A rental firm hires out small inspection vehicles for work under water and needs a seven-function electric manipulator arm for them: six turning or bending joints and a gripping jaw. Customers use it to hold ropes, turn valves and recover objects. Many are new to it, so it gets knocked, overloaded and left salty. Between hires the firm's own workshop must be able to open it, renew its seals and test it. The jaw wears first and is changed on deck.

The arm bolts to an upright plate at the vehicle's bow, with the base standing upright. It must fold back on itself for transit, and the camera looks over its shoulder. The tool must turn without limit. If the supply fails, a held load must not drop suddenly.

| Need | Target or limit |
|---|---|
| Volume | 100 a year |
| Cost to make | €25,000 at most |
| Depth | 450 m in sea water, IP68; proof test at 1.5 times the pressure |
| Payload | 10 kg at full reach, in air |
| Reach from mounting plate | 800 mm or more |
| Travel of each bend | 160° or more |
| Shoulder height above base's underside | 160 mm at most |
| Grip | 800 N, on objects of 20 to 100 mm |
| Speed | joints 45°/s, tool rotation 68°/s, full jaw stroke in 3 s |
| Mass in air | 12.5 kg at most |
| Supply | 48 V DC, 300 W at most |
| Mounting | four M6 screws, 101 mm apart across, 67 mm in height |
| Connectors | 4-contact power and 8-contact data (Ethernet, RS-485), 7/16-20 UNF stems |
| Jaw life | 100,000 grabs between overhauls |
| Jaw change | 10 minutes, one hand tool |

---

**What the load and the sea ask**

I put the payload 99 mm out from the fingers' pivots. At full reach that is 772 mm from the shoulder axis, so 10 kg asks 10 × 9.81 × 0.772 = 76 N m. The arm's own weight adds about 30 N m, an estimate. The shoulder must therefore hold about 106 N m, the elbow 58 and the wrist bend 35. With the wrist bent sideways, the forearm roll holds about 40.

At 450 m the sea presses with 45 bar, and the proof test with 68. An 85 mm tube carries 106 N m at under 10 MPa, so pressure sets the walls, not payload.

**Electric and dry inside**

A hydraulic arm needs a power pack and hoses, and the vehicle offers 300 W of electricity. Oil-filled electric joints allow thinner walls, but need a compensator and make every workshop job a draining and bleeding job. Dry housings with 3 mm walls round the drives see 6.8 × 46 / 3 = 104 MPa at proof, of about 350 at yield, so I keep air inside and seal each joint.

**Bends that fold flat**

A central fork fails on folding. At 160° of bend, two 82 mm tubes whose axes cross at the hinge would overlap out to 41 / tan 10° = 232 mm from it, and elbow and wrist are only 166 mm apart. So each bend axis stands one tube radius to the side of its tubes. They are in line at 0° and lie side by side near 180°.

The inner link has a wide drum that holds the drive; the outer link has a drum 17 mm wide. With a 3 mm seam between them, the bend is no wider than its tube: 92 mm at the shoulder, 82 mm at the elbow and wrist.

**Six joints from one cartridge**

A 1.25 N m motor needs a ratio well above 100 at the shoulder. Planetary gearing would take several stages and leave backlash. A hollow strain-wave set gives 160 to 1 in one stage and lets the wires through. At 65 per cent efficiency:

- Shoulder: 1.25 × 160 × 0.65 = 130 N m against 106, with a size 25 gear.
- Elbow: 0.75 N m would give 78, but the size 20 gear's average limit is 64, against 58.
- Base roll, forearm roll and wrist bend: 0.5 × 160 × 0.65 = 52 N m.
- Wrist roll: a flatter 0.52 N m motor, to suit a shorter neck, also rated 52.

The wrist roll could use a smaller gear. The cost aim decides against it: five joints share one gear size, and the four beyond the shoulder share hub, seam ring and carrier.

The sea pushes each output inward. On the shoulder's 70 mm seal track that is π × 35² × 4.5 = 17.3 kN. A crossed roller bearing counts axial load at 0.44, so 7.6 kN stands against 13.6 kN static, a safety of 1.8. Tilting by 106 N m, with the base on its side, counts as another 2 × 106 / 0.078 = 2.7 kN, which leaves about 1.3 with the full load at full depth. A threaded ring clamps bearing, gear carrier and motor cup on a full shoulder in the housing. Three unevenly spaced keys take the torque.

Brakes would add length and mass at every joint. Instead the drivers short the motor phases when supply fails, so a load sinks slowly.

**A jaw that pulls shut**

A rod draws a crosshead inward, and four 25 mm links close two forked fingers. From this geometry, 800 N of grip takes 2.2 kN on the rod when wide open and 6.2 kN when shut. The motor drives a 12 to 1 planetary stage and a screw of 4 mm lead. With a ball screw at 0.9 efficiency the thrust is 0.5 × 12 × 0.95 × 0.9 × 2π / 0.004 = 8.1 kN. A sliding screw at about 0.35 would give 3.1 kN and miss the grip.

The 16 mm ball screw has 15.3 kN static capacity, 2.5 times the worst grip load. The push rod is stainless steel, hard chromed. Its dry bore and its wet M10 thread are both blind, with 4.6 mm of solid steel between them.

**Housings at a hundred a year**

One hard-pressed wall is the closed end of the turret's drum: 5.5 mm thick at its edge, over a radius of 41.1 mm, and 4.7 mm in the middle. As a clamped plate at 68 bar it sees 0.75 × 6.8 × (41.1 / 5.5)² = 285 MPa. Cast aluminium yields near 200; 7075-T6 yields near 500, or about 350 in plate as thick as this piece needs. Milling from billet also needs no dies, which suits the volume and the cost aim. It asks for pockets that a cutter can reach, so the necks are hollowed in steps through their open ends.

The upper arm is split into two milled knuckles and a turned tube, because no cutter would reach through a 292 mm link made in one piece. Housings are hard anodised, a zinc anode sits under the base, and the jaw runs on polymer bushes.

**A low base**

The power board needs a bay 16 mm deep. Laid flat under the base drive with its 3.5 mm cover, it could add up to 19.5 mm to a shoulder height of 142.5 mm and use up the limit of 160. It stands upright beside the drive instead, behind the mounting face. Both connectors and a vacuum plug share one flank.

**Wires inside**

Two power wires and a data pair run from board to board through the hollow shafts. Three rolls turn without limit, so each has a capsule slip ring with 18 rings of 2 A. Seven for each pole carry 14 A, against 300 / 48 = 6.3 A, and four are left for data. Each drive has its own driver board. A magnet ring gives the output's angle at the six joints, and a linear sensor gives the rod's position at the jaw. Spare wire lies coiled in the necks, so a cartridge can be drawn out and unplugged.

**Assembly and service**

Each motor is built on its cup. Each bend's cartridge is built on its output link, and each roll's on a flange that a second ring locks into the next link. From the base outward, a cartridge is plugged in, pushed onto its keys and held by its ring. The jaw drive comes next, then yoke, crosshead, fingers and links. The arm is then vacuum tested and pressure tested.

For a seal change, the ring is unscrewed and the cartridge drawn out. The motor pulls off as one unit and bares the gear's screws; the hub's lie beneath the gear. For a jaw change, one hex key frees the crosshead and a hand-turned collar frees the yoke.

**Check against the brief**

- Volume: milling, turning and bought sets suit 100 a year, without dies; machine hours are to be worked out.
- Cost: not costed; quotes have to settle it before release. Billet parts, the shared gear and the shared cartridge pieces serve it.
- Depth and IP68: to be tested at 68 bar, once buckling, the necks' walls and the thin drums' 4 mm floors are worked out. The shoulder bearing's safety falls to 1.2 there, so the arm is tested unloaded and still.
- Payload: to be worked out again once the jaw has its brake; without one, all joints but the elbow carry it by calculation with the base upright. The elbow has the least margin: 58 of 64 N m with the links in line, and about 61 with the forearm turned over and the wrist slightly bent, which stretches the lever from 480 to 502 mm. About 12 N m of that is estimated arm weight, so the elbow isn't shown to carry it until the outer links are weighed. With the base on its side, the base roll would hold this load only on its 120 N m peak.
- Reach: met, about 900 mm with the jaw shut, for 800 asked.
- Bends: met, 180° against 160°, with the arm swung clear of the base's flanks and the jaw shut. Only software stops them short of contact. The tool's roll has no stop.
- Shoulder height: met, 142.5 mm to the bend's axis; the limit is 160.
- Grip: the drive has the force by calculation, if the controller limits it to suit the rod's position; the strength of gears and fingers is to be tested. The 5 mm pivot pins must grow thicker: 1.5 kN a side, over 10.75 mm from mid-bush to mid-ear, bends them at about 1,300 MPa, and they yield near 1,000. Range of 20 to 100 mm met: 120 mm between open tips, and the teeth close to under 16 mm.
- Speed: to be tested. The motors must turn at 1,200 rpm, 1,810 at the wrist roll and 1,350 at the jaw.
- Mass: the parts add up to about 10.9 kg, an estimate to be weighed. That is inside the 12.5 kg limit but misses my own aim of 9.5 kg.
- Supply: to be tested. All joints at rated load would exceed 300 W, so the drivers must share it.
- Mounting and connectors: met, with four M6 holes 101 by 67 mm apart, and 4 and 8 contacts on 7/16-20 UNF stems.
- Jaw life: the screw lasts (7.8 / 6.2)³ = 2.0 million turns, or 350,000 strokes at full load. Its short nut isn't a stock size, so its maker must confirm the ratings. Fatigue of pins and links has to be worked out; gears, seals and bushes are to be tested.
- Jaw change: one tool, a 7 mm hex key, met; time to be tested.
- Knocks, overload and salt: not shown. A knock's torque must be compared with the gears' peaks of 229 and 120 N m, and 7075-T6, which is prone to stress corrosion, with the T73 temper.
- Supply failure: missed at the jaw; to be tested at the joints, after working out the sinking speed from the motors' data. A loaded arm sinks; it doesn't hold. The jaw is the weak spot: its ball screw can be driven back and has no brake, so the grip slackens and may let the load go. At 450 m the sea's 1.4 kN on the rod keeps part of the grip; near the surface nothing does. No arm may go out on hire until the jaw motor has a brake that closes when the supply fails and can be freed by hand. The model still lacks this brake. Room for it has yet to be found, and any length or mass it adds comes off the elbow's narrow margin.

design.py (build123d, millimetres) builds the pieces and their assembly, and ends with product, the parts list, where each made piece names the folder of its shop programs. Its other words: bodies: what moves as one, the first standing still; joins: how the copies of a body hold; joints: a tree, each at 0 in the pose drawn; stops: copies that meet at the end of a range; loops: pins that close a linkage; couples: gears, screws, belts and cables; cables: drawn only; order: each copy with the way it comes from, and how far; show: about six seconds of the product at work; stands: false if it is held, hung or bolted down; mounted: what a wall, door or bench holds; yearly: how many are made in a year; spec: the ratings, loads, sizes and flows of such a product; drives: what moves each axis; tools: tool points with their payload. Part 1 of 4:

FILE: design.py
"""Seven-function electric subsea arm: six sealed strain-wave joints and a ball-screw jaw, dry inside, rated to 450 m."""
import functools
import math
from collections import defaultdict
from dataclasses import dataclass

from build123d import *


# ---------------------------------------------------------------- pose and links
BASE_ROLL, SHOULDER_BEND, ELBOW_BEND, FOREARM_ROLL, WRIST_BEND, WRIST_ROLL = -41, 24, 138, 248, 112, 12  # a bend is 0 with its tubes in line
BEND_RANGE = (-1, 179)
BASE_H = 74.5
TURRET_L, SHOULDER_L, HEAD_L, ELBOW_L, FOREARM_L, WRIST_L = 63, 55, 58, 98, 63, 94  # from each drum's axis to the end of its neck
UPPER_ARM = 292
TUBE_L, TUBE_END, TUBE_WALL = UPPER_ARM - SHOULDER_L - HEAD_L, 8, 2.4
PANEL_DEPTH, PANEL_RIB, PANEL_R, TUBE_BAND, HAND_BAND = 0.25, 4, 4, 17, 5  # two shallow panels on each taper, between end bands and narrow ribs
THIN, END_WALL, END_FILLET = 17, 5.5, 3  # width of a thin drum; the closed end of a wide one
WIDE_HEEL, THIN_HEEL = 0.95, 0.7  # where a neck's slant meets its back, in radii below the drum's axis
CREST = {WIDE_HEEL: 0.58, THIN_HEEL: 0.82}  # radius of the neck's crest beside the other drum, in radii
SCOOP_WALL = {WIDE_HEEL: 3, THIN_HEEL: 4.5}  # beside a thin drum the scoop spans the whole neck
EDGE_R, BLEND_R, DRUM_GAP, WALL = 4.5, 6.5, 1, 3
FACET_Z, FACET_SLOPE, FACET_TURN, FACET_R, FACET_WALL = -35, 30, 263, 3, 3.5  # the wrist's heel is cut back on its open side, from this height up
STUD_OUT, STUD_DOWN, STUD_TAP, STUD_DRILL = 5, 4, 7.2, 8.5  # bonding screw on the web of a wide drum


# ---------------------------------------------------------------- joint cartridge
@dataclass(frozen=True)
class Size:
    """One diameter of housing."""
    name: str
    r: float

    mouth_r = property(lambda s: s.r - 1.8)
    thread_r = property(lambda s: s.r - 2)
    bore_r = property(lambda s: s.r - 3)
    room_r = property(lambda s: s.bore_r - SHOULDER_W)
    bearing_r = property(lambda s: s.bore_r - BEARING_W)
    spigot_r = property(lambda s: s.r - 3.2)
    spigot_thread_r = property(lambda s: s.r - 3.5)
    spigot_land_r = property(lambda s: s.r - 4.5)
    spigot_bore_r = property(lambda s: s.r - 7.4)
    seam_cord = property(lambda s: 2 * s.r - 6)  # bores of its O-rings
    spigot_cord = property(lambda s: 2 * s.r - 12)
    wide_face = property(lambda s: THIN + SEAM - s.r)  # y of a wide drum's mouth
    thin_face = property(lambda s: s.r - THIN)
    depth = property(lambda s: s.r - s.wide_face - END_WALL)  # of the bore in a wide drum


@dataclass(frozen=True)
class Gear:
    """One size of strain wave set, and the hub and seal track that go with it."""
    name: str
    size: int
    r: float
    w: float
    pcr: float
    flex_r: float
    boss_z: float  # the flexspline's output face
    boss_r: float
    boss_t: float
    boss_pcr: float
    boss_screw: int
    boss_screw_l: int
    hub_pcr: float
    hub_screws: int
    track_r: float

    pilot_r = property(lambda g: g.boss_r / 2)
    clamp_z = property(lambda g: g.boss_z + g.boss_t + CLAMP_T)
    end_z = property(lambda g: SPLINE_Z + g.w)
    face_z = property(lambda g: g.end_z - 1)  # where wave generator and rotor shaft meet
    seal_r = property(lambda g: g.track_r + SEAL_H)
    scraper_r = property(lambda g: g.track_r + SCRAPER_H)
    sleeve_cord = property(lambda g: 2 * g.track_r - 3)  # bore of the sleeve's O-ring


@dataclass(frozen=True)
class Motor:
    """One frameless motor."""
    name: str
    r: float
    stack: float
    air_r: float
    bore_r: float
    turns: float  # height of the end turns
    rim: float
    torque: float


@dataclass(frozen=True)
class Drive:
    """A motor and a gear in a housing. z runs from the housing's mouth into the housing."""
    name: str
    size: Size
    gear: Gear
    motor: Motor
    seat_r: float  # the bore round the motor cup's flange
    cup_z: float
    seat_z: float  # the back of that flange, which stands on a full shoulder of the housing

    front = property(lambda k: k.name if k.size is LARGE else k.size.name)  # the small housings share seam ring, hub and carrier
    core = property(lambda k: k.name if k.motor is FLAT_MOTOR else k.gear.name)  # a wire tube is as long as its gear and motor
    room_r = property(lambda k: k.seat_r - SHOULDER_W)
    stack_z = property(lambda k: k.gear.end_z + 5.7)
    stack_end = property(lambda k: k.stack_z + k.motor.stack)
    cup_r = property(lambda k: k.motor.r + CUP_WALL)
    rim_z = property(lambda k: k.stack_end + 1.5)
    floor_z = property(lambda k: k.stack_end + MAGNET_OVER + 0.5)
    roof_z = property(lambda k: k.stack_end + k.motor.turns + 0.6)  # of the spokes over the end turns
    board_z = property(lambda k: k.floor_z + CUP_FLOOR + POST_H)
    front_bearing_z = property(lambda k: k.gear.face_z + 3.5)
    rear_bearing_z = property(lambda k: k.stack_end + MAGNET_OVER - ROTOR_BEARING_W)
    magnet_z = property(lambda k: k.board_z - 1.4 - MAGNET_T)
    slip_z = property(lambda k: k.magnet_z - 1)
    key_z = property(lambda k: k.seat_z + KEY_L)


LARGE, SMALL = Size("Large", 46), Size("Small", 41)
GEAR_25 = Gear("Large", 25, 42.5, 10, 37.5, 31.7, 0.2, 20, 5.3, 15, 6, 14, 27, 8, 35)
GEAR_20 = Gear("Small", 20, 35, 7.5, 31, 25.2, 0.7, 16, 4.3, 12, 5, 12, 21.5, 6, 29)
LARGE_MOTOR = Motor("Large", 35, 18, 25.5, 20, 5, 2, 1.25)
MEDIUM_MOTOR = Motor("Medium", 35, 10, 25.5, 20, 5, 2, 0.75)
SMALL_MOTOR = Motor("Small", 30, 10, 21.5, 16.5, 4.5, 1.8, 0.5)
FLAT_MOTOR = Motor("Flat", 35, 7, 25.5, 20, 5, 2, 0.52)
LARGE_DRIVE = Drive("Large", LARGE, GEAR_25, LARGE_MOTOR, 42.5, 32, 36)  # J6
BASE_DRIVE = Drive("Base", LARGE, GEAR_20, SMALL_MOTOR, 43, 29.7, 33.7)  # J7
HEAD_DRIVE = Drive("Head", SMALL, GEAR_20, MEDIUM_MOTOR, 38, 29.7, 46.7)  # J5
SMALL_DRIVE = Drive("Small", SMALL, GEAR_20, SMALL_MOTOR, 38, 29.7, 32.7)  # J4 and J3
WRIST_DRIVE = Drive("Wrist", SMALL, GEAR_20, FLAT_MOTOR, 38, 29.7, 43.7)  # J2, whose neck is shorter than J4's
WRIST_CLOCK = 30  # its cartridge is turned so that no key stands under the scoop
JAW_DRIVE = Drive("Jaw", SMALL, GEAR_20, SMALL_MOTOR, 36.6, 27.1, 30.1)  # J1, whose motor stands as in the others
RATIO = 160
SEAM, RING_T, RING_GAP = 3, 2, 0.2
NOTCHES, NOTCH_W, NOTCH_DEPTH, NOTCH_R = 8, 5, 1.6, 0.8
THREAD_START, THREAD_END, RELIEF_END, MOUTH_PITCH, FINE_PITCH = 3.5, 8.5, 9.7, 0.75, 1  # in a housing's mouth
LAND_END, SKIRT_START = 3.2, 4.4  # on what screws into it
CORD, GROOVE_W, GROOVE_DEPTH, GROOVE_Z = 1.5, 2, 1.15, 0.6  # static O-rings, squeezed 23 per cent
FIT, SLIP, GLUE, PRESS, LEAD_IN = 0.02, 0.005, 0.025, 0.02, 0.4  # a side: clearance of a pilot, a bearing seat and a bonded seat, and a press; their chamfer
POCKET = 3.5  # the hub's pilot in the output link
HUB_Z = -SEAM - POCKET
HUB_SCREW_L, HUB_WEB, HUB_CBORE, HUB_COLLAR_T, HUB_WALL = 10, 2.5, 7.6, 2.5, 2.3
HUB_TAP, HUB_DRILL, DOWEL_D, DOWEL_L, DOWEL_PRESS, DOWEL_SLIP, DOWEL_HOLE = 8.6, 9.7, 4, 8, 3.98, 4.05, 4.5
BEARING_Z, BEARING_W, RACE_LAND = THREAD_END, 8, 2.8  # shoulders and nuts bear on this much of a bearing's ring
BEARING_END = BEARING_Z + BEARING_W
HUB_NUT_T, HUB_NUT_PITCH, HUB_NUT_NOTCHES, HUB_NUT_SHALLOW, HUB_THREAD_Z = 2.5, 0.5, 4, 0.4, BEARING_END - 0.3
SLEEVE_T, SLEEVE_LIP, SLEEVE_GROOVE_Z, SLEEVE_END = 1, 2.5, HUB_Z + 0.8, BEARING_Z - HUB_COLLAR_T
SEAL_H, SEAL_W, SEAL_BACK, SCRAPER_H, SEAL_GAP, LIP_SQUEEZE = 2.5, 3.6, 1.4, 3.5, 0.1, 0.2
SPLINE_Z, SPLINE_SCREWS, SPLINE_SCREW_L, BOSS_SCREWS, CLAMP_T = 22, 12, 8, 8, 1.5
SPLINE_PINS, SPLINE_PIN_D, SPLINE_PIN_L, SPLINE_PIN_SEAT, SPLINE_PIN_HOLE = 6, 3, 8, 3, 3.15  # bonded in the large spline; they have a little play in the motor cup
CARRIER_WEB_Z, CARRIER_SKIRT, CARRIER_PILOT = BEARING_END + HUB_NUT_T + 0.4, 3, 1.5
DOGS, DOG_W, DOG_H, DOG_ROOM, DOG_PLAY = 6, 10, 3, 0.3, 0.06
WAVE_W, WAVE_BORE_R, WAVE_PCR, WAVE_SCREWS, WAVE_THREAD, WAVE_SPIGOT_R = 4.7, 9, 16, 4, (4.1, 5.5), 12
MAGNET_OVER, MAGNET_LAND, SHAFT_WAIST_R = 2, 3, 15  # the magnets run on past the stack, under the Hall sensors, and are bonded on two lands
AXLE_R, AXLE_BORE_R, AXLE_SHOULDER_R, ROTOR_BEARING_R, ROTOR_BEARING_W, CLIP_R, CLIP_T, SPRING_T = 10, 8.8, 11, 13.5, 4, 9.6, 0.8, 0.5
CUP_WALL, CUP_FLOOR, CUP_FLOOR_R, SPOKE_RISE, SPOKE_FILLET = 1.6, 1.7, 20, 1, 3.05
SHOULDER_W, KEY_D, KEY_L, KEY_INSET = 1.4, 6, 6.8, 3.1  # round keys stand in half holes behind a housing's shoulder
CUTTER_R, DISC_R, SHANK_ROOM, SHANK_STEP, BAR_ROOM = 8.5, 12.6, 0.2, 0.1, 1.2
POST_H, POST_D, POST_PCR, POST_ANGLES = 2.6, 5, 20.5, (30, 155, 270)  # also of the cup's spokes and keys: uneven, so it goes in one way only
LEAD_PCR, PHASE_ANGLES, HALL_ANGLES = 21, (318, 338, 358), (194.5, 200, 205.5, 211, 216.5, 222)
WIRE_TUBE_R, WIRE_BORE_R, WIRE_NECK_R, MAGNET_BORE_R, MAGNET_R, MAGNET_T, VENT_D, VENT_RISE = 7.3, 6.3, 4, 5, 7.5, 3.5, 2, 8.5
BOARD_R, BOARD_T, BOARD_HOLE_R, BOARD_ROOM_R, PHASE_HOLE, HALL_HOLE = 25, 1.6, 5, 25.4, 1.4, 0.8
CAPACITORS, CAPACITOR_ROOM = ((0, 20.7), (9.6, 17.3), (-9.9, -17.1)), (9, 0.7)  # the tall ones under a driver board; diameter and depth of their pockets in the cup's floor
PLUG_W, SUPPLY_PLUG_W, DATA_PLUG_W, PLUG_L, PLUG_H, IN_PLUG_Y, OUT_PLUG_Y, SENSOR_PLUG = 16, 12, 15.8, 7, 2, 17.5, -13, (-12.7, 15.6)
SLIP_R, SLIP_L, SLIP_STUB_R, SLIP_STUB, GROMMET_R, GROMMET_T = 6.25, 27, 2.5, 7.8, 6.3, 1
FLANGE_LIP, FLANGE_SEAT_Z, FLANGE_HOLE_R, FLANGE_KEY_ANGLES, LOCK_RING_WALL = 2, 11.5, 16, (70, 180, 290), 3.6
WAY_ANGLE, WAY_D, WAY_FLOOR, WAY_BAY = 15, 8, 4, 12  # wire way in a thin drum
WIRE_D, WIRE_GAP, WIRE_BEND, SLIP_LEAD_D, SENSOR_LEAD_D = 1.6, 0.1, 5.5, 0.9, 1.5
SPIGOT_L, SPIGOT_PILOT, SPIGOT_THREAD, SPIGOT_GROOVE = 20, 6.5, (8, 13.5), 16.2  # ends of the upper-arm tube
LOCK_Z, LOCK_L, LOCK_DEPTH, LOCK_ANGLES = 3.6, 5, 2, (190, 350)

# ---------------------------------------------------------------- base
PAD_X, PAD_BACK, PAD_HALF, PAD_CORNER = -66, -42, 56, 2.5
PAD_EAR_H, PAD_EAR_W, PAD_EAR_TOP, PAD_EAR_FOOT = 8, 13, -48, -41
MOUNT_Y, MOUNT_Z, MOUNT_TAP, MOUNT_DRILL = 50.5, (9, 76), 10, 12
SIDE_SCREW_X, SIDE_SCREW_Z, SIDE_THREAD, COVER_THREAD, SUNK_R = -49.5, (8, 75), (7, 8), (5.6, 6.5), 3.36
RIB_LOW, RIB_HIGH, RIB_R = 9, 69.5, 5.5
BULKHEAD_X, BULKHEAD_Z, BULKHEAD_BLOCK_X, VENT_Z = -43, (19, 45), -24, 64
PORT_RECESS, PORT_R, VENT_RECESS_R = 4, 13, 8  # the sunk face of the two bulkheads and the vacuum plug
BULKHEAD_D, BULKHEAD_PITCH, BULKHEAD_DRILL, BULKHEAD_STEM = 11.11, 1.27, 9.9, 11  # 7/16-20 UNF
BULKHEAD_RING, VENT_RING = 13, 8.5  # bores of the O-rings under their heads
BASE_FLOOR, BASE_FLOOR_T, HOLLOW_R, HOLLOW_X = 12, 6, 43, -37.5
BASE_RELIEF = (16.5, 32.5)  # the bore is wider between the floor and the motor's keys
ANODE_R, ANODE_T, ANODE_Z, ANODE_BOSS_R, ANODE_THREAD = 18, 3.5, 4, 5, (5.6, 6.7)  # in the flooded hollow under the floor
BAY_X, BAY_Y, BAY_H, BAY_R = (-60, -44), (-14, 34), 64, 6.5  # electronics bay
BAY_MID = (sum(BAY_X) / 2, sum(BAY_Y) / 2)
BAY_SIZE = (BAY_X[1] - BAY_X[0], BAY_Y[1] - BAY_Y[0])
COVER_SIZE, COVER_R, COVER_T, COVER_SEAL, COVER_SPAN = (25, 72), 5, 3.5, 2.5, 63
FRAME, FRAME_X, FRAME_WINDOW, FRAME_BOSS_H = (3, 38, 46), -56, (26, 34), 1  # on the cover, for the power board
POWER_BOARD, POWER_BOARD_R, POWER_BOARD_Z, POWER_HOLES = (44, 46), 2, 30, (32, 32)
POWER_PLUGS = {"arm": (-10, -5, 180), "supply": (4.5, -8.3, -90), "data": (4.5, 9.3, -90)}  # x, y and turn on the power board
POWER_CONNECTORS = {"arm": "Harness connector", "supply": "Supply connector", "data": "Data connector"}  # no plug fits another's socket
DRAIN_X, DRAIN_Y, DRAIN_H = (-63.5, -44.5), (-46, -27.5), 69  # flooded pocket that lightens the pad

# ---------------------------------------------------------------- jaw drive; z from the face of its flange
HAND_TAPER_Z, HAND_END_Z, HAND_END_R = 34, 90.5, 34.5
HAND_RELIEF = (21.5, 37.5)  # the bore is wider between the flange's keys and the motor's seat
NOSE_R, NOSE_Z, KEY_R, KEY_FLATS, NOSE_END, NOSE_FIT = 28, 107, 16, 28, 112.7, 0.05
JAW_MOTOR_Z, GEAR_W, GEAR_SCREWS, GEAR_SCREW_L, GEAR_PCR, GEAR_THREAD = 40.9, 9.1, 8, 20, 34.2, (8.7, 9.5)
MODULE, SUN_TEETH, PLANET_TEETH, PLANETS, SHIFT, BACKLASH, PRESSURE_ANGLE = 0.4, 12, 60, 3, 0.4, 0.02, 20
RING_TEETH, ORBIT_R = SUN_TEETH + 2 * PLANET_TEETH, MODULE * (SUN_TEETH + PLANET_TEETH) / 2
GEAR_RATIO = 1 + RING_TEETH // SUN_TEETH
RING_R, RING_W, GEAR_LIP_R, PLANET_Z, PLANET_W, PLANET_BORE_R = 31, 5, 25, JAW_MOTOR_Z + 0.3, 4.4, 2.75
PLANET_PIN_R, PLANET_HEAD, PLANET_PIN_SEAT, PLANET_PIN_HOLE, SUN_SHANK_R, SUN_SHANK_L, SUN_PRESS = 2, (3.25, 0.5), 3.7, 3.97, 2, 7.5, 0.012
SUN_END = PLANET_Z + 4  # clear of the ball screw, which floats back under the thrust of the rod
RING_PIN_D, RING_PIN_L, RING_PIN_PRESS, RING_PIN_HOLE, RING_PIN_AT = 2, 8, 1.98, 2.1, (28.9, 0)  # keys the ring gear to its housing
PLATE_Z, PLATE_R, SPINDLE_NUT_R, SPINDLE_NUT_T, HEX_AF = PLANET_Z + PLANET_W + 0.1, 21, 9.5, 4, 8.2
THRUST_D = 35  # bore
THRUST_OD = 60  # outer diameter
THRUST_B = 10  # width
THRUST_PITCH = 46.8  # rollers' circle
THRUST_ROLLER = 3.8  # roller diameter, about
THRUST_SEAM = THRUST_OD  # diameter at which the split shows
THRUST_Z, THRUST_R, THRUST_RACE_R = JAW_MOTOR_Z + GEAR_W, THRUST_D / 2, THRUST_OD / 2
CIRCLIP_T, CIRCLIP_GROOVE, CIRCLIP_EDGE, CIRCLIP_B, CIRCLIP_LUG, CIRCLIP_GAP = 1.5, (1.6, 1), 3, 3.9, (5, 5.6), 5  # DIN 471 35 x 1.5
SCREW_Z, SCREW_R, WEB_Z, LEAD = 53.7, 8, PLATE_Z + SPINDLE_NUT_T + 0.2, 4
NUT_R, NUT_L, NUT_FLANGE_R, NUT_FLANGE_T, NUT_FLATS, NUT_PCR, NUT_ANGLES = 14, 21, 22, 5.5, 34, 18, (0, 45, 135, 180, 225, 315)
GUIDE_R, GUIDE_FLATS, GUIDE_PLAY, GUIDE_Z, GUIDE_BORE_R, UNDERCUT_R = 23, 35, 0.05, 77.5, 26.5, 33.3
ROD_FLANGE_T, ROD_R, ROD_BORE_R, ROD_TIP_R, ROD_TIP_L = 6, 10, SCREW_R + 0.25, 8, 1.7  # the rod takes the screw's end, and steps down for the crosshead's socket
ROD_ROOT_R = 1  # ground between rod and flange; the bush is sunk as far
UNDERCUT_Z = THRUST_Z + THRUST_B + WALL
STROKE, ROD_OUT, ROD_PLAY = 22.5, 15.5, 0.04  # the rod is ground under size for its chrome and its running fit
SCREW_END = SCREW_Z + NUT_L + STROKE
GUIDE_END = SCREW_END + ROD_FLANGE_T
ROD_BUSH_R, ROD_BUSH_L, ROD_SEAL_R, ROD_SEAL_W, GLAND_Z, GLAND_W = 11, 3, 12.5, 3.2, 108.2, 3.5
ROD_BUSH_SEAT = ROD_ROOT_R + ROD_BUSH_L
SENSOR_Y, SENSOR_D, SENSOR_L, ROD_MAGNET_Y, ROD_MAGNET, ROD_MAGNET_SEAT = -20.5, 4, 26, -14.5, (4, 2), 3.5  # reads the rod's place
SENSOR_Z = 75.5  # centred on its magnet's travel
SENSOR_SEAT = SENSOR_Z + SENSOR_L - GUIDE_Z
SENSOR_WAY_D, SENSOR_WAY_ANGLE, SENSOR_WAY_R = 2.2, 112.5, 33.2  # for its lead, past the gear
SENSOR_HOLE_D, SENSOR_HOLE_R, SENSOR_HOLE_L, SENSOR_HOLE_STEP = 4.5, SENSOR_WAY_R, 13.5, 11  # and past the thrust bearing, by one of the lightening holes
COLLAR_Z, COLLAR_L, COLLAR_R, COLLAR_LIP, COLLAR_THREAD_R = 91, 15, 35, 4, 32
COLLAR_THREAD_Z = COLLAR_Z + COLLAR_LIP + 3
FLUTES, FLUTE_L, FLUTE_R, FLUTE_DEPTH = 18, 8, 3, 0.7
KEEPER_T, KEEPER_R, KEEPER_GROOVE_R = 1.5, 29.5, 27
DRAG_Z, DRAG_DEPTH, DRAG_RING = COLLAR_Z + 1, 1, 53.5  # the O-ring that keeps the collar from shaking loose

# ---------------------------------------------------------------- jaw
YOKE_SKIRT_Z, YOKE_THREAD_Z = COLLAR_THREAD_Z + 1, COLLAR_Z + COLLAR_L - 1.7  # its thread, inside the collar
YOKE_NECK_R, YOKE_Z, YOKE_TOP, YOKE_WELL_R, YOKE_EDGE_R = 31.2, 110.5, 123.5, 28, 2  # a raised rim on a short neck
YOKE_EAR_X, YOKE_EAR_R, YOKE_EAR_Y, YOKE_BLEND_R = 37.5, 5.5, (12.5, 21), 10  # round ears that sweep out of the rim
YOKE_BOSS_R = 19  # round the nose's flats
PIVOT_X, PIVOT_Z, PIVOT_D, PIVOT_L, KNURL_D, KNURL_L = 32, 118, 5, 42, 5.08, 7
PIVOT_BORE, PIVOT_BUSH_L = 7, 10  # a bush from each side keeps the steel pin off the finger
SHANK_HALF, LUG_HALF, TINE_T, WIDE_HALF = 11, 4, 5.6, 18.3
ROOT_R, FINGER_PIN, FINGER_LUG_R, TIP, TIP_R = 6.5, (-8, 34.5), 6, (14.3, 125), 2.7  # in the finger, from its pivot
FINGER_BACK = ((13.6, 38), (28, 73), (32.8, 98))
FINGER_GRIP = ((21, 99), (13.5, 73), (4, 58))
FINGER_NOTCH, FINGER_HEEL, FINGER_WAIST, HEEL_R = (2.7, 49), (-3, 43.5), (-8.5, 20), 3.2
FORK_Z, WIDE_FROM = 52, ((13, 35), (-3, 45))
TEETH, TOOTH_PITCH, TOOTH_DEPTH = 13, 5.2, 1.7
LINK_L, LINK_R, LINK_T, CRANK, CRANK_L, CRANK_START = 25, 6.25, 5, 5.5, 13, (5.5, 6.5)  # a link is cranked in toward its finger; where its inner and outer face start to bend
WASHER_R, WASHER_T, END_PLAY = 5.5, 1, 0.1  # also of the bushes' flanges
LINK_Y = LUG_HALF + END_PLAY + WASHER_T  # a link's inner face at the finger
LINK_PIN_D, LINK_PIN_SEAT, LINK_BUSH_D, TRUNNION_D, TRUNNION_BUSH_D = 6, 6.05, 8, 8, 9
LINK_PIN_END, LINK_TAP, LINK_DRILL = LINK_Y + LINK_T + WASHER_T + END_PLAY, 7.2, 8.5
LINK_SWEEP = (25, 60)  # a link's angles to its finger, open and shut
CROSS_X, CROSS_R, CROSS_UNDER, CROSS_HALF = 6.5, 4.5, 6, LUG_HALF + CRANK
CROSS_W, CROSS_CORNER = 26, 2  # its walls carry the links' pull round the screw's head
CROSS_SCREW, CROSS_SCREW_L, CROSS_HEAD, CROSS_SEAT, CROSS_WEB = 10, 12, (16, 6, 7), -0.5, 4  # DIN 7984: head, height and key; it is sunk between the trunnions
CROSS_BORE, CROSS_SOCKET = CROSS_HEAD[0] + 0.5, 2 * ROD_TIP_R + 0.1  # round the screw's head and the rod's end
LINK_REACH = PIVOT_X + FINGER_PIN[0] - CROSS_X
CROSS_Z = PIVOT_Z + FINGER_PIN[1] - math.sqrt(LINK_L ** 2 - LINK_REACH ** 2)
ROD_Z = SCREW_Z + NUT_L + ROD_OUT
ROD_L = CROSS_Z + CROSS_SEAT - CROSS_WEB - ROD_Z
ROD_BORE_L, ROD_TAP, ROD_DRILL = STROKE + 0.5, 10, 12.3  # the dry bore and the wet thread are both blind and flat-bottomed
ROD_WEB = ROD_L - ROD_BORE_L - ROD_DRILL  # solid steel between them, over 3 thick, which keeps the sea out
assert ROD_WEB > WALL

TAP_DRILL = {2: 1.6, 2.5: 2.05, 3: 2.5, 4: 3.3, 5: 4.2, 6: 5, 8: 6.8, 10: 8.5}
CLEARANCE = {2: 2.2, 2.5: 2.7, 3: 3.4, 4: 4.5, 5: 5.5, 6: 6.6, 8: 8.4, 10: 10.5}
PITCH = {2: 0.4, 2.5: 0.45, 3: 0.5, 4: 0.7, 5: 0.8, 6: 1, 8: 1.25, 10: 1.5}
UP, DOWN = (Align.CENTER, Align.CENTER, Align.MIN), (Align.CENTER, Align.CENTER, Align.MAX)


# ================================================================ helpers
def polar(r, angle):
    return r * math.cos(math.radians(angle)), r * math.sin(math.radians(angle))


def circle_of(r, count, start=0):
    return [polar(r, start + k * 360 / count) for k in range(count)]


def chamfered(corners):
    """The points of a closed section; a third number on a corner is its chamfer."""
    points = []
    for k, corner in enumerate(corners):
        here = Vector(corner[:2])
        ways = [(Vector(corners[(k + step) % len(corners)][:2]) - here).normalized() for step in (-1, 1)]
        points += [tuple(here + way * corner[2])[:2] for way in ways] if len(corner) > 2 else [corner]
    return points


def turned(corners):
    """A section of (radius, z) corners, revolved about z."""
    with BuildPart() as part:
        with BuildSketch(Plane.XZ) as section:
            with BuildLine():
                Polyline(*chamfered(corners), close=True)
            make_face()
        revolve(section.sketch, axis=Axis.Z)
    return part.part


def ring(inner, outer, z, width):
    return turned([(inner, z), (outer, z), (outer, z + width), (inner, z + width)])


def groove(r, z, width=GROOVE_W, depth=GROOVE_DEPTH):
    """The corners of a groove in an outside diameter, with z rising."""
    return [(r, z), (r - depth, z), (r - depth, z + width), (r, z + width)]


def holes(plane, points, d, depth, pilot=None):
    """Holes against the plane's normal; pilot is the (diameter, depth) of the drill under a thread or counterbore."""
    with BuildPart() as cut:
        with Locations(plane), Locations(*points):
            Cylinder(d / 2, depth, align=DOWN)
            if pilot:
                Cylinder(pilot[0] / 2, pilot[1], align=DOWN)
    return cut.part


def tapped(plane, points, d, depth, drilled=None):
    return holes(plane, points, d, depth, drilled and (TAP_DRILL[d], drilled))


def facing(z, up=True):
    return Plane((0, 0, z), (1, 0, 0), (0, 0, 1 if up else -1))


def panel_outline(low, high):
    """The two panels of a taper, seen square to their ribs."""
    with BuildSketch() as outline:
        with Locations((0, (low + high) / 2)), GridLocations(2 * LARGE.r + PANEL_RIB, 1, 2, 1):
            RectangleRounded(2 * LARGE.r, high - low, PANEL_R)
    return outline.sketch


def panels(skin, low, high):
    """What is milled off a taper between two heights; skin gives its radius at a height."""
    with BuildPart() as cut:
        add(turned([(skin(z) + out, z) for z, out in ((low - 1, -PANEL_DEPTH), (low - 1, 1), (high + 1, 1), (high + 1, -PANEL_DEPTH))]))
        extrude(Plane.XZ * panel_outline(low, high), amount=LARGE.r + 2, both=True, mode=Mode.INTERSECT)
    return cut.part


# ================================================================ what every housing shares
def mouth_section(s):
    """Seal land, fine thread and relief for a seam ring or a lock ring, up to the bore."""
    return [(s.mouth_r + LEAD_IN, 0), (s.mouth_r, LEAD_IN), (s.mouth_r, LAND_END), (s.thread_r, THREAD_START), (s.thread_r, THREAD_END),
            (s.thread_r + 0.2, THREAD_END), (s.thread_r + 0.2, RELIEF_END), (s.bore_r + 0.3, RELIEF_END), (s.bore_r, RELIEF_END + 0.3)]


def cartridge_bore(k):
    """One bore takes the output bearing, the gear and the motor cup."""
    s = k.size
    step = [(s.bore_r, SPLINE_Z + 0.5), (k.seat_r, SPLINE_Z + 1.5)] if k.seat_r < s.bore_r else []
    return [*mouth_section(s), *step, (k.seat_r, k.seat_z)]


def flange_bore(s):
    return [*mouth_section(s), (s.bore_r, FLANGE_SEAT_Z)]


def key_points(r, angles):
    return [polar(r - KEY_INSET, a) for a in angles]


def keyed_room(bore, angles):
    """A bore down to its shoulder."""
    r, z = bore[-1]
    with BuildPart() as room:
        add(turned([(0, 0), *bore, (0, z)]))
        add(holes(facing(z, False), [(x, -y) for x, y in key_points(r, angles)], KEY_D + FIT, KEY_L + 0.5))
    return room.part


def pocket_outline(radius, x_min, x_max, cutter=CUTTER_R, flank=None):
    """A round pocket between two flats, as a cutter of that radius sweeps it; flank is the distance of a third flat, under a facet."""
    with BuildSketch() as path:
        Circle(radius - cutter)
        with Locations((x_min + cutter, 0)):
            Rectangle(x_max - x_min - 2 * cutter, 2 * radius, align=(Align.MIN, Align.CENTER), mode=Mode.INTERSECT)
        if flank:
            with PolarLocations(flank - cutter, 1, FACET_TURN):
                Rectangle(radius, 2 * radius, align=(Align.MIN, Align.CENTER), mode=Mode.SUBTRACT)
    return Face(path.sketch.face().outer_wire().offset_2d(cutter))


def cartridge_room(k, depth, closed=True):
    """A closed end meets its wall in a fillet."""
    with BuildPart() as room:
        Cylinder(k.room_r, depth, align=UP)
        if closed:
            fillet(room.edges().sort_by(Axis.Z)[-1], END_FILLET)
        add(keyed_room(cartridge_bore(k), POST_ANGLES))
    return room.part


def hub_points(g):
    """The screws and the dowels of a hub."""
    return circle_of(g.hub_pcr, g.hub_screws, 180 / g.hub_screws), circle_of(g.hub_pcr, 2)


def free_angles(g):
    """Between the hub's screws, where no dowel stands."""
    return [n * 360 / g.hub_screws for n in range(g.hub_screws) if n % (g.hub_screws / 2)]


def seat_section(g):
    return [(0, HUB_Z), (g.track_r, HUB_Z), (g.track_r, -SEAM - LEAD_IN), (g.track_r + LEAD_IN, -SEAM), (0, -SEAM)]


def way_outline(g):
    """A well with a bay between the screws wherever no dowel stands; the wires leave by the first."""
    with BuildSketch() as outline:
        Circle(g.hub_pcr - 4.5)
        for angle in free_angles(g):
            with Locations(polar(g.hub_pcr - 4.5, angle)):
                SlotCenterToCenter(8, WAY_BAY, rotation=angle)
    return outline.sketch


@functools.cache
def hub_seat(g):
    """Pilot, threads, dowel holes and wire way that a thin drum offers to its hub."""
    screws, dowels = hub_points(g)
    with BuildPart() as seat:
        add(turned(seat_section(g)))
        add(tapped(facing(HUB_Z), screws, 4, HUB_TAP, HUB_DRILL))
        add(holes(facing(HUB_Z), dowels, DOWEL_SLIP, DOWEL_HOLE))
        extrude(facing(HUB_Z) * way_outline(g), amount=-(THIN - POCKET - WAY_FLOOR))
    return seat.part


# ================================================================ knuckles: a drum about y, and a neck that runs down at x = -r
def slant(s, heel):
    """Outward and downward directions of the plane that runs from the drum to the neck's back."""
    slope = math.atan2(heel, 2) + math.asin(1 / math.hypot(2, heel))
    return Vector(-math.sin(slope), math.cos(slope)), Vector(-math.cos(slope), -math.sin(slope))


def crest_of(s, heel):
    """Centre and radius of the arc between the slant and the scoop that clears the other drum."""
    out, down = slant(s, heel)
    hump = CREST[heel] * s.r
    return out * (s.r - hump) + down * math.sqrt((s.r + DRUM_GAP + hump) ** 2 - (s.r - hump) ** 2), hump


def facet_plane(s):
    x, y = polar(1, FACET_TURN)
    out, up = polar(1, FACET_SLOPE)
    return Plane((-s.r, -s.r, FACET_Z), z_dir=(out * x, out * y, up))


@functools.cache
def knuckle(s, length, face, heel, faceted=False):
    r, clear = s.r, s.r + DRUM_GAP
    crest, hump = crest_of(s, heel)
    out, down = slant(s, heel)
    on_slant, on_scoop, far = crest + out * hump, crest.normalized() * clear, out * r + down * 2.2 * r
    drum_face = Plane.XZ.offset(-face)
    with BuildPart() as cheek:  # the side of the neck that wraps round the other link's drum
        with Locations((-r, 0, -length)):
            Cylinder(r, length + r, align=UP, rotation=(0, 0, 90))
        with BuildSketch(Plane.XZ):
            with BuildLine():
                Polyline(on_slant, far, (far.X, -length), (clear, -length), (clear, 0))
                ThreePointArc((clear, 0), (0, -clear), on_scoop)
                RadiusArc(on_scoop, on_slant, -hump)
            make_face()
        extrude(amount=r + 1, both=True, mode=Mode.INTERSECT)
        fillet([e for e in cheek.edges() if e.geom_type not in (GeomType.LINE, GeomType.CIRCLE)], EDGE_R)
        if faceted:
            split(bisect_by=facet_plane(s), keep=Keep.BOTTOM)
            fillet(cheek.faces().filter_by(facet_plane(s)).edges(), FACET_R)
        split(bisect_by=drum_face, keep=Keep.TOP)
    with BuildPart() as back:  # the slanted back and the web
        with Locations((-r, 0, -length)):
            Cylinder(r, length + r, align=UP)
        with Locations((-r, -r, -length)):
            Box(r, 2 * r, length + r, align=Align.MIN)
        with BuildSketch(Plane.XZ):
            with BuildLine():
                Polyline(out * r, far, (far.X, -length), (r, -length), (r, 0))
                RadiusArc((r, 0), out * r, -r)
            make_face()
        extrude(amount=r + 1, both=True, mode=Mode.INTERSECT)
        fillet([e for e in back.edges() if e.geom_type == GeomType.ELLIPSE or (abs((e @ 0.5).Y) > r - 0.01 and (e @ 0.5).Z > 1 and (e @ 0.5).X < -1)], EDGE_R)
        with Locations((-r, 0, 0)):
            Box(3 * r, 3 * r, 2 * length, align=(Align.MIN, Align.CENTER, Align.MAX), mode=Mode.SUBTRACT)
        split(bisect_by=drum_face, keep=Keep.BOTTOM)
    with BuildPart() as whole:  # the drum, blended into the neck
        Cylinder(r, 2 * r, rotation=(90, 0, 0))
        fillet(whole.edges().filter_by(GeomType.CIRCLE), EDGE_R)
        crown = whole.part & Solid.make_box(2 * r, 2 * r, 2 * r, Plane.XY.shift_origin((0, face, 0)))
        with Locations((-r, 0, 0)):
            Cylinder(r, 2 * length + 2 * r, rotation=(0, 0, 180))
        fillet([e for e in whole.edges() if e.geom_type not in (GeomType.CIRCLE, GeomType.LINE)], BLEND_R)
        with Locations((-r, face, -length)):
            Box(3 * r, 2 * r, length, align=Align.MIN, mode=Mode.INTERSECT)
        add([crown, back.part])
    return whole.part.fuse(cheek.part, tol=0.005)


DRUM_GEAR = {LARGE: GEAR_25, SMALL: GEAR_20}


def drum_mouth(s):
    return Plane((0, s.wide_face, 0), (0.5, 0, -math.sqrt(0.75)), (0, 1, 0))


def drum_seat(s):
    x, z = polar(1, 180 + WAY_ANGLE - free_angles(DRUM_GEAR[s])[0])
    return Plane((0, s.thin_face - SEAM, 0), (x, 0, z), (0, -1, 0))


def neck_mouth(s, length):
    return Plane((-s.r, 0, -length))


NECKS = {  # size, heel, radius of the way in, where the undercut behind it starts, and heights of the steps that hollow each neck
    "Turret": (LARGE, WIDE_HEEL, LARGE.room_r, -43, (-48, -46, -43, -40, -37, -33, -29, -25, -22.5)),
    "Shoulder": (LARGE, THIN_HEEL, LARGE.spigot_bore_r, -51.5, (-49.5, -47, -44, -41, -37, -33, -29, -25)),
    "Head": (SMALL, WIDE_HEEL, SMALL.spigot_bore_r, -54.5, (-45, -43, -41, -38, -35, -31, -27, -24, -21)),
    "Forearm": (SMALL, WIDE_HEEL, SMALL.room_r, -43, (-45, -43, -41, -38, -35, -31, -27, -24, -21)),
    "Elbow": (SMALL, THIN_HEEL, SMALL.room_r, -56.5, (-46.5, -44.7, -44, -43, -42, -39, -36, -32, -28, -25, -22.5)),
    "Wrist": (SMALL, THIN_HEEL, SMALL.room_r, -41, (-46.5, -44.7, -43, -42, -41, -39, -36, -32, -28, -25, -22.5))}
DRUMS = {"Turret": (LARGE_DRIVE, (6, 33)), "Head": (HEAD_DRIVE, (2.2, 26.4)), "Forearm": (SMALL_DRIVE, (4, 28))}  # each wide drum's drive, and its window's middle


def neck_limits(name):
    """Height, back and front, from the neck's axis, of each step; they leave a wall under the slant, the crest and the scoop."""
    s, heel, _, _, levels = NECKS[name]
    out, _ = slant(s, heel)
    crest, hump = crest_of(s, heel)
    clear, limits = s.r + DRUM_GAP + SCOOP_WALL[heel], []
    for z in levels:
        half = math.sqrt((hump - WALL) ** 2 - (z - crest.Y) ** 2)
        front = crest.X + math.sqrt((hump - SCOOP_WALL[heel]) ** 2 - (z - crest.Y) ** 2) if z > crest.normalized().Y * clear else -math.sqrt(clear ** 2 - z * z)
        back = crest.X - half if z > crest.Y + out.Y * (hump - WALL) else (s.r - WALL - out.Y * z) / out.X
        limits.append((z, round(back + s.r, 1), round(front + s.r, 1)))
    return limits


def neck_flank(name, z):
    """How far from its axis the wrist's hollow may go toward the facet, at a height."""
    if name == "Wrist":
        facet = facet_plane(SMALL)
        return round((-facet.to_local_coords(Vector(-SMALL.r, 0, z)).Z - FACET_WALL) / math.cos(math.radians(FACET_SLOPE)), 1)


def neck_steps(name):
    """Height and outline of each step, as an end mill reaches it."""
    return [(z, pocket_outline(NECKS[name][2] - SHANK_ROOM - k * SHANK_STEP, back, front, flank=neck_flank(name, z))) for k, (z, back, front) in enumerate(neck_limits(name))]


def neck_undercuts(name):
    """The same steps as a disc cutter widens them, out to the wall."""
    s, _, _, start, _ = NECKS[name]
    wide = [(z, back, front) for z, back, front in neck_limits(name) if z > start and front - back > 2 * DISC_R + 1]
    return [(z, pocket_outline(s.r - WALL - k * SHANK_STEP, back, front, DISC_R, neck_flank(name, z))) for k, (z, back, front) in enumerate(wide)]


def neck_hollow(name, start):
    """The stepped pocket in a neck, from z = start up."""
    with BuildPart() as hollow:
        for low, steps in ((start, neck_steps(name)), (NECKS[name][3], neck_undercuts(name))):
            for z, outline in steps:
                if z > low:
                    extrude(Plane((-NECKS[name][0].r, 0, low)) * outline, amount=z - low, dir=(0, 0, 1))
                    low = z
    return hollow.part


def bar_room(name, length, depth):
    """The hollow starts round, a little deeper than the boring bar goes."""
    s, _, radius, *_ = NECKS[name]
    return holes(Plane((-s.r, 0, -length), z_dir=(0, 0, -1)), [(0, 0)], 2 * radius - SHANK_ROOM, depth + BAR_ROOM)


def window_outlines(name):
    """The window, and a slot that lightens the web beside it."""
    s, (x, y) = NECKS[name][0], DRUMS[name][1]
    start, end = s.wide_face + STUD_DRILL + 4, y - 2
    with BuildSketch() as window, Locations((x, y)):
        SlotOverall(*WINDOW)
    with BuildSketch() as slot, Locations((WEB_SLOT_X, (start + end) / 2)):
        SlotCenterToCenter(end - start, WINDOW[1], rotation=90)
    return window.sketch, slot.sketch


WINDOW, WINDOW_Z, WEB_SLOT_X = (21, 12.6), -8, -7  # where the wires pass from a neck into its wide drum
WAY_EXIT = {LARGE: (-3, 33.4), SMALL: (-9, 27.5)}  # where the drilled wire way points, at the neck's end


def drum_relief(name):
    """Between these depths, behind the cup's keys, a wide drum's bore opens out again if it has the length."""
    start, end = DRUMS[name][0].key_z + 2, NECKS[name][0].depth - END_FILLET
    return (start, end) if end > start else None


def stud_point(s):
    return -s.r - STUD_OUT, s.wide_face, -STUD_DOWN


def wide_knuckle(name, length, stud):
    s = NECKS[name][0]
    with BuildPart() as part:
        add(knuckle(s, length, s.wide_face, WIDE_HEEL))
        add(drum_mouth(s) * cartridge_room(DRUMS[name][0], s.depth), mode=Mode.SUBTRACT)
        if relief := drum_relief(name):
            add(holes(drum_mouth(s).offset(relief[1]), [(0, 0)], 2 * s.bore_r, relief[1] - relief[0]), mode=Mode.SUBTRACT)
        add(neck_hollow(name, -length), mode=Mode.SUBTRACT)
        for outline in window_outlines(name):
            extrude(neck_mouth(s, length) * outline, amount=WINDOW_Z + length, mode=Mode.SUBTRACT)
        if stud:
            add(tapped(Plane(stud_point(s), z_dir=(0, -1, 0)), [(0, 0)], 4, STUD_TAP, STUD_DRILL), mode=Mode.SUBTRACT)
    return part.part


def way_line(s, end_z):
    """Inner end and mouth of the drilled wire way of a thin knuckle."""
    x, z = polar(DRUM_GEAR[s].hub_pcr, 180 + WAY_ANGLE)
    return Vector(x, s.r - WAY_D, z), Vector(WAY_EXIT[s][0] - s.r, WAY_EXIT[s][1], end_z)


def wire_way(s, end_z):
    inner, mouth = way_line(s, end_z)
    with BuildPart() as way, Locations(Plane(inner, z_dir=mouth - inner)):
        Cylinder(WAY_D / 2, (mouth - inner).length, align=UP)
    return way.part


def thin_knuckle(s, length, faceted=False):
    with BuildPart() as part:
        add(knuckle(s, length, s.thin_face, THIN_HEEL, faceted))
        add(drum_seat(s) * hub_seat(DRUM_GEAR[s]), mode=Mode.SUBTRACT)
    return part.part


def lock_planes(r, z, side=1):
    return [Plane((*polar(r, side * a), z), z_dir=(*polar(1, side * a), 0)) for a in LOCK_ANGLES]


def spigot_locks(s):
    """The shoulder stands the other way up in the tube."""
    return lock_planes(s.spigot_r, -LOCK_Z, -1 if s is LARGE else 1)


def spigot_section(s):
    """From its tip: seal land, thread and pilot. The land is the smallest, so its O-ring passes the tube's thread and holes untouched."""
    land, pilot, root, (start, end) = s.spigot_land_r - FIT, s.spigot_r - FIT, s.spigot_thread_r - 0.7, SPIGOT_THREAD
    return [(s.spigot_bore_r, -SPIGOT_L), (land, -SPIGOT_L, 0.6), *groove(land, -SPIGOT_GROOVE - GROOVE_W), (land, -end), (s.spigot_thread_r, -end, 0.6), (s.spigot_thread_r, -start),
            (root, -start), (root, -SPIGOT_PILOT), (pilot, -SPIGOT_PILOT, 0.25), (pilot, 0), (s.spigot_bore_r, 0)]


def spigot(s):
    """The end of a neck that screws into the upper-arm tube. The threads are timed: drawn tight, the bends lie parallel and two set screws drop in."""
    with BuildPart() as part:
        add(turned(spigot_section(s)))
        for plane in spigot_locks(s):
            add(holes(plane, [(0, 0)], DOWEL_SLIP, LOCK_DEPTH), mode=Mode.SUBTRACT)
    return part.part


def rolling_knuckle(name, length, stud):
    s = NECKS[name][0]
    with BuildPart() as part:
        add(wide_knuckle(name, length, stud))
        add([neck_mouth(s, length) * keyed_room(flange_bore(s), FLANGE_KEY_ANGLES), bar_room(name, length, FLANGE_SEAT_Z)], mode=Mode.SUBTRACT)
    return part.part


TURRET_RECESS = 0.8  # over the driver board, for the sea presses the closed end in


def make_turret():
    with BuildPart() as turret:
        add(rolling_knuckle("Turret", TURRET_L, True))
        with Locations(drum_mouth(LARGE).offset(LARGE.depth)):
            Cylinder(BOARD_ROOM_R, TURRET_RECESS, align=UP, mode=Mode.SUBTRACT)
    return turret.part


def make_forearm():
    return rolling_knuckle("Forearm", FOREARM_L, False)

def make_head():
    with BuildPart() as head:
        add(wide_knuckle("Head", HEAD_L, True))
        add(bar_room("Head", HEAD_L, 0), mode=Mode.SUBTRACT)
        add(neck_mouth(SMALL, HEAD_L) * spigot(SMALL))
    return head.part


def make_shoulder():
    with BuildPart() as shoulder:
        add(thin_knuckle(LARGE, SHOULDER_L))
        add([neck_hollow("Shoulder", -SHOULDER_L), bar_room("Shoulder", SHOULDER_L, 0)], mode=Mode.SUBTRACT)
        add(neck_mouth(LARGE, SHOULDER_L) * spigot(LARGE))
        add(wire_way(LARGE, -SHOULDER_L - SPIGOT_L), mode=Mode.SUBTRACT)
    return shoulder.part


ELBOW_BORE, WRIST_BORE, BOARD_RECESS = 50, 46, 0.6  # depths of the motors' rooms; a round recess over the wrist's driver board
WRIST_MOUTH = neck_mouth(SMALL, WRIST_L).rotated((0, 0, WRIST_CLOCK))
WRIST_RECESS = WRIST_DRIVE.board_z + BOARD_T + BOARD_RECESS


def make_elbow():
    """Thin drum and long neck that holds the forearm's roll joint."""
    with BuildPart() as elbow:
        add(thin_knuckle(SMALL, ELBOW_L))
        add(wire_way(SMALL, -ELBOW_L), mode=Mode.SUBTRACT)
        add(neck_mouth(SMALL, ELBOW_L) * cartridge_room(SMALL_DRIVE, ELBOW_BORE, closed=False), mode=Mode.SUBTRACT)
        add(neck_hollow("Elbow", ELBOW_BORE - ELBOW_L), mode=Mode.SUBTRACT)
    return elbow.part


def make_wrist():
    """Thin drum and a shorter neck, with its heel cut back, that holds the hand's roll joint."""
    with BuildPart() as wrist:
        add(thin_knuckle(SMALL, WRIST_L, faceted=True))
        add(wire_way(SMALL, -WRIST_L), mode=Mode.SUBTRACT)
        add(WRIST_MOUTH * cartridge_room(WRIST_DRIVE, WRIST_BORE, closed=False), mode=Mode.SUBTRACT)
        add(neck_hollow("Wrist", WRIST_BORE - WRIST_L), mode=Mode.SUBTRACT)
        with Locations(WRIST_MOUTH):
            Cylinder(BOARD_ROOM_R, WRIST_RECESS, align=UP, mode=Mode.SUBTRACT)
    return wrist.part


def tube_skin(z):
    return LARGE.r - (LARGE.r - SMALL.r) * (z - TUBE_END) / (TUBE_L - 2 * TUBE_END)


def socket_section(s):
    """What the tube offers a spigot, from its end: pilot, thread, relief and seal land."""
    (start, end), relief = SPIGOT_THREAD, s.spigot_thread_r + 0.2
    return [(s.spigot_r, 0, 0.6), (s.spigot_r, start - 1), (s.spigot_thread_r, start - 0.7), (s.spigot_thread_r, end), (relief, end), (relief, end + 1.5),
            (s.spigot_land_r + 0.4, end + 1.5), (s.spigot_land_r, end + 2.3), (s.spigot_land_r, SPIGOT_L)]


def tube_waist():
    """The bore between the two sockets."""
    wide, top = LARGE.spigot_land_r + 0.7, TUBE_L - SPIGOT_L - 7
    level = TUBE_END + (LARGE.r - TUBE_WALL - wide) / (tube_skin(0) - tube_skin(1))
    return [(wide, SPIGOT_L + 3), (wide, round(level)), (round(tube_skin(top) - TUBE_WALL, 1), top)]


def tube_section():
    top = [(r, TUBE_L - z, *lead) for r, z, *lead in socket_section(SMALL)]
    return [(LARGE.r, 0, 0.4), (LARGE.r, TUBE_END), (SMALL.r, TUBE_L - TUBE_END), (SMALL.r, TUBE_L, 0.4), *top, *tube_waist()[::-1], *socket_section(LARGE)[::-1]]


def tube_locks():
    return lock_planes(LARGE.r, LOCK_Z), lock_planes(SMALL.r, TUBE_L - LOCK_Z)


def make_tube():
    with BuildPart() as tube:
        add(turned(tube_section()))
        add(panels(tube_skin, TUBE_BAND, TUBE_L - TUBE_BAND), mode=Mode.SUBTRACT)
        for plane in sum(tube_locks(), []):
            add(tapped(plane, [(0, 0)], 4, LOCK_L), mode=Mode.SUBTRACT)
    return tube.part


# ================================================================ base
BASE_MOUTH = Plane((0, 0, BASE_H), (0, -1, 0), (0, 0, -1))
PAD_FACE = Plane((PAD_X, 0, 0), (0, -1, 0), (-1, 0, 0))
NEAR_FLANK = Plane.XZ.offset(PAD_HALF)
PORT_FACE = Plane((0, PAD_HALF - PORT_RECESS, 0), (-1, 0, 0), (0, 1, 0))
MOUNT_POINTS = [(y, z) for y in (-MOUNT_Y, MOUNT_Y) for z in MOUNT_Z]
SIDE_POINTS = [(SIDE_SCREW_X, z) for z in SIDE_SCREW_Z]
COVER_POINTS = [(BAY_MID[0], BAY_MID[1] + end * COVER_SPAN / 2) for end in (-1, 1)]  # wet holes, well clear of the dry bulkhead port
BULKHEAD_TAP, BULKHEAD_DEPTH, VENT_TAP, VENT_DEPTH = BULKHEAD_STEM + 2, (PAD_HALF + 2, 29), 10, 28  # the lower hole runs on into the bore, for the wires


def bay_outline(grow=0):
    with BuildSketch() as outline:
        with Locations(BAY_MID):
            RectangleRounded(BAY_SIZE[0] + 2 * grow, BAY_SIZE[1] + 2 * grow, BAY_R + grow)
    return outline.sketch


def port_outline():
    with BuildSketch() as outline:
        with Locations((-BULKHEAD_X, sum(BULKHEAD_Z) / 2)):
            SlotCenterToCenter(BULKHEAD_Z[1] - BULKHEAD_Z[0], 2 * PORT_R, rotation=90)
        with Locations((-BULKHEAD_X, (BULKHEAD_Z[1] + VENT_Z) / 2)):
            SlotCenterToCenter(VENT_Z - BULKHEAD_Z[1], 2 * VENT_RECESS_R, rotation=90)
    return outline.sketch


def flank_pocket(start, side):
    """The pocket between the two ribs of a flank, from x = start on; side is the sign of its y."""
    with BuildPart() as pocket:
        with BuildSketch(Plane.XY.offset(RIB_LOW)):
            with Locations((start, side * LARGE.r)):
                Rectangle(2 * LARGE.r, 2 * LARGE.r, align=(Align.MIN, Align.CENTER))
            Circle(LARGE.r + 0.05, mode=Mode.SUBTRACT)
        extrude(amount=RIB_HIGH - RIB_LOW)
        fillet(min(pocket.edges().filter_by(Axis.Z).group_by(Axis.X)[0], key=lambda e: abs(e.center().Y)), RIB_R + 0.5)
        fillet([e for e in pocket.edges().filter_by(Plane.XY) if e.geom_type == GeomType.CIRCLE or e.center().X < start + 1], RIB_R)
    return pocket.part


def anode_outline():
    return pocket_outline(HOLLOW_R, HOLLOW_X, 2 * HOLLOW_R)


def anode_hollow():
    with BuildPart() as hollow:
        extrude(anode_outline(), amount=BASE_FLOOR - BASE_FLOOR_T, dir=(0, 0, 1))
        fillet(hollow.edges().group_by(Axis.Z)[-1], END_FILLET)
        with Locations((0, 0, ANODE_Z)):
            Cylinder(ANODE_BOSS_R, BASE_FLOOR, align=UP, mode=Mode.SUBTRACT)
    return hollow.part


def make_base():
    r = LARGE.r
    flare, far_flare = (math.degrees(math.atan2(PAD_HALF, x) - math.acos(r / math.hypot(PAD_HALF, x))) for x in (PAD_BACK, BULKHEAD_BLOCK_X))
    tangent = polar(r, far_flare)
    with BuildPart() as base:
        with BuildSketch() as plan:
            with BuildLine():
                Polyline(polar(r, -flare), (PAD_BACK, -PAD_HALF), (PAD_X, -PAD_HALF), (PAD_X, PAD_HALF), (BULKHEAD_BLOCK_X, PAD_HALF), tangent)
                ThreePointArc(tangent, (r, 0), polar(r, -flare))
            make_face()
            fillet(plan.vertices().group_by(Axis.X)[0], PAD_CORNER)
        extrude(amount=BASE_H)
        add([flank_pocket(PAD_BACK, -1), flank_pocket(BULKHEAD_BLOCK_X, 1)], mode=Mode.SUBTRACT)
        with BuildSketch(NEAR_FLANK):
            Polygon((PAD_X, BASE_H), (PAD_EAR_FOOT - 1, BASE_H), (PAD_EAR_TOP + 2, BASE_H + PAD_EAR_H), (PAD_X, BASE_H + PAD_EAR_H), align=None)
        ear = extrude(amount=-PAD_EAR_W, mode=Mode.PRIVATE)
        ear = ear.fillet(PAD_CORNER, [ear.edges().filter_by(Axis.Z).sort_by(Axis.Y)[0]])
        add([ear, ear.mirror(Plane.XZ)])
        add(BASE_MOUTH * cartridge_room(BASE_DRIVE, BASE_H - BASE_FLOOR), mode=Mode.SUBTRACT)
        add([holes(facing(BASE_RELIEF[1]), [(0, 0)], 2 * LARGE.bore_r, BASE_RELIEF[1] - BASE_RELIEF[0]), anode_hollow()], mode=Mode.SUBTRACT)
        add(tapped(facing(ANODE_Z, False), [(0, 0)], 4, *ANODE_THREAD), mode=Mode.SUBTRACT)
        extrude(bay_outline(), amount=BAY_H, mode=Mode.SUBTRACT)
        with BuildSketch():
            with Locations(BAY_MID):
                RectangleRounded(*COVER_SIZE, COVER_R)
        extrude(amount=COVER_T, mode=Mode.SUBTRACT)
        extrude(bay_outline(COVER_SEAL + GROOVE_W / 2) - bay_outline(COVER_SEAL - GROOVE_W / 2), amount=COVER_T + GROOVE_DEPTH, mode=Mode.SUBTRACT)
        with BuildSketch():
            with Locations((sum(DRAIN_X) / 2, sum(DRAIN_Y) / 2)):
                RectangleRounded(DRAIN_X[1] - DRAIN_X[0], DRAIN_Y[1] - DRAIN_Y[0], BAY_R)
        extrude(amount=DRAIN_H, mode=Mode.SUBTRACT)
        add(tapped(facing(COVER_T, False), [(x, -y) for x, y in COVER_POINTS], 3, *COVER_THREAD), mode=Mode.SUBTRACT)
        add(tapped(PAD_FACE, MOUNT_POINTS, 6, MOUNT_TAP, MOUNT_DRILL), mode=Mode.SUBTRACT)
        add(tapped(NEAR_FLANK, SIDE_POINTS, 3, *SIDE_THREAD), mode=Mode.SUBTRACT)
        with Locations(NEAR_FLANK), Locations(*SIDE_POINTS):
            Cone(0, SUNK_R, SUNK_R, align=DOWN, mode=Mode.SUBTRACT)
        extrude(PORT_FACE * port_outline(), amount=PORT_RECESS, mode=Mode.SUBTRACT)
        for z, depth in zip(BULKHEAD_Z, BULKHEAD_DEPTH):
            add(holes(PORT_FACE, [(-BULKHEAD_X, z)], BULKHEAD_D, BULKHEAD_TAP, (BULKHEAD_DRILL, depth)), mode=Mode.SUBTRACT)
        add(tapped(PORT_FACE, [(-BULKHEAD_X, VENT_Z)], 8, VENT_TAP, VENT_DEPTH), mode=Mode.SUBTRACT)
    return base.part


POWER_PLANE = Plane((FRAME_X + FRAME_BOSS_H, BAY_MID[1], POWER_BOARD_Z), (0, 1, 0), (1, 0, 0))
POWER_POINTS = [(i * POWER_HOLES[0] / 2, j * POWER_HOLES[1] / 2) for i in (-1, 1) for j in (-1, 1)]


def make_bay_cover():
    with BuildPart() as cover:
        with BuildSketch():
            with Locations(BAY_MID):
                RectangleRounded(COVER_SIZE[0] - 0.3, COVER_SIZE[1] - 0.3, COVER_R)
        extrude(amount=COVER_T)
        with Locations((FRAME_X, BAY_MID[1], COVER_T)):
            Box(*FRAME, align=(Align.MAX, Align.CENTER, Align.MIN))
        add(holes(POWER_PLANE, POWER_POINTS, POST_D, FRAME_BOSS_H))
        with BuildSketch(POWER_PLANE):
            RectangleRounded(*FRAME_WINDOW, 4.5)
        extrude(amount=-FRAME_BOSS_H - FRAME[0], mode=Mode.SUBTRACT)
        add(tapped(POWER_PLANE, POWER_POINTS, 2, FRAME_BOSS_H + FRAME[0]), mode=Mode.SUBTRACT)
        with Locations(facing(0, False)), Locations(*[(x, -y) for x, y in COVER_POINTS]):
            CounterSinkHole(CLEARANCE[3] / 2, SUNK_R, COVER_T, 90)
    return cover.part


def make_power_board():
    with BuildPart() as board:
        with BuildSketch():
            RectangleRounded(*POWER_BOARD, POWER_BOARD_R)
            with Locations(*POWER_POINTS):
                Circle(CLEARANCE[2] / 2, mode=Mode.SUBTRACT)
        extrude(amount=BOARD_T)
    return board.part


# ================================================================ the made pieces of a cartridge
def skirt_section(s, rim):
    """From the rim on: seal land with its O-ring groove, relief and thread."""
    land, root = s.mouth_r - FIT, s.thread_r - 0.55
    return [(s.r, rim), (land, rim), *groove(land, GROOVE_Z), (land, LAND_END), (root, LAND_END), (root, SKIRT_START), (s.thread_r, SKIRT_START), (s.thread_r, THREAD_END, 0.5)]


def notch_outline(r, count):
    """Square-flanked notches; a ring spanner in two halves takes most of them at once."""
    with BuildSketch() as notches:
        with PolarLocations(r, count, 180 / count):
            RectangleRounded(2 * NOTCH_DEPTH, NOTCH_W, NOTCH_R)
    return notches.sketch


def notched(section, r, count, z, thick):
    with BuildPart() as part:
        add(turned(section))
        extrude(facing(z) * notch_outline(r, count), amount=thick, mode=Mode.SUBTRACT)
    return part.part


def seam_ring_section(k):
    s, g, face, back = k.size, k.gear, -RING_GAP - RING_T, SEAL_W + SEAL_BACK
    return [(g.scraper_r, face, 0.3), (s.r, face, 0.3), *skirt_section(s, -RING_GAP), (s.bore_r - RACE_LAND, THREAD_END), (s.bore_r - RACE_LAND, back), (g.track_r + SEAL_GAP, back),
            (g.track_r + SEAL_GAP, SEAL_W), (g.seal_r, SEAL_W), (g.seal_r, 0, 0.3), (g.scraper_r, 0)]


def seam_ring(k):
    """Clamps bearing, carrier and motor cup on the housing's shoulder, and carries the seal and its scraper; its notched rim shows at the seam."""
    return notched(seam_ring_section(k), k.size.r, NOTCHES, -RING_GAP - RING_T, RING_T)
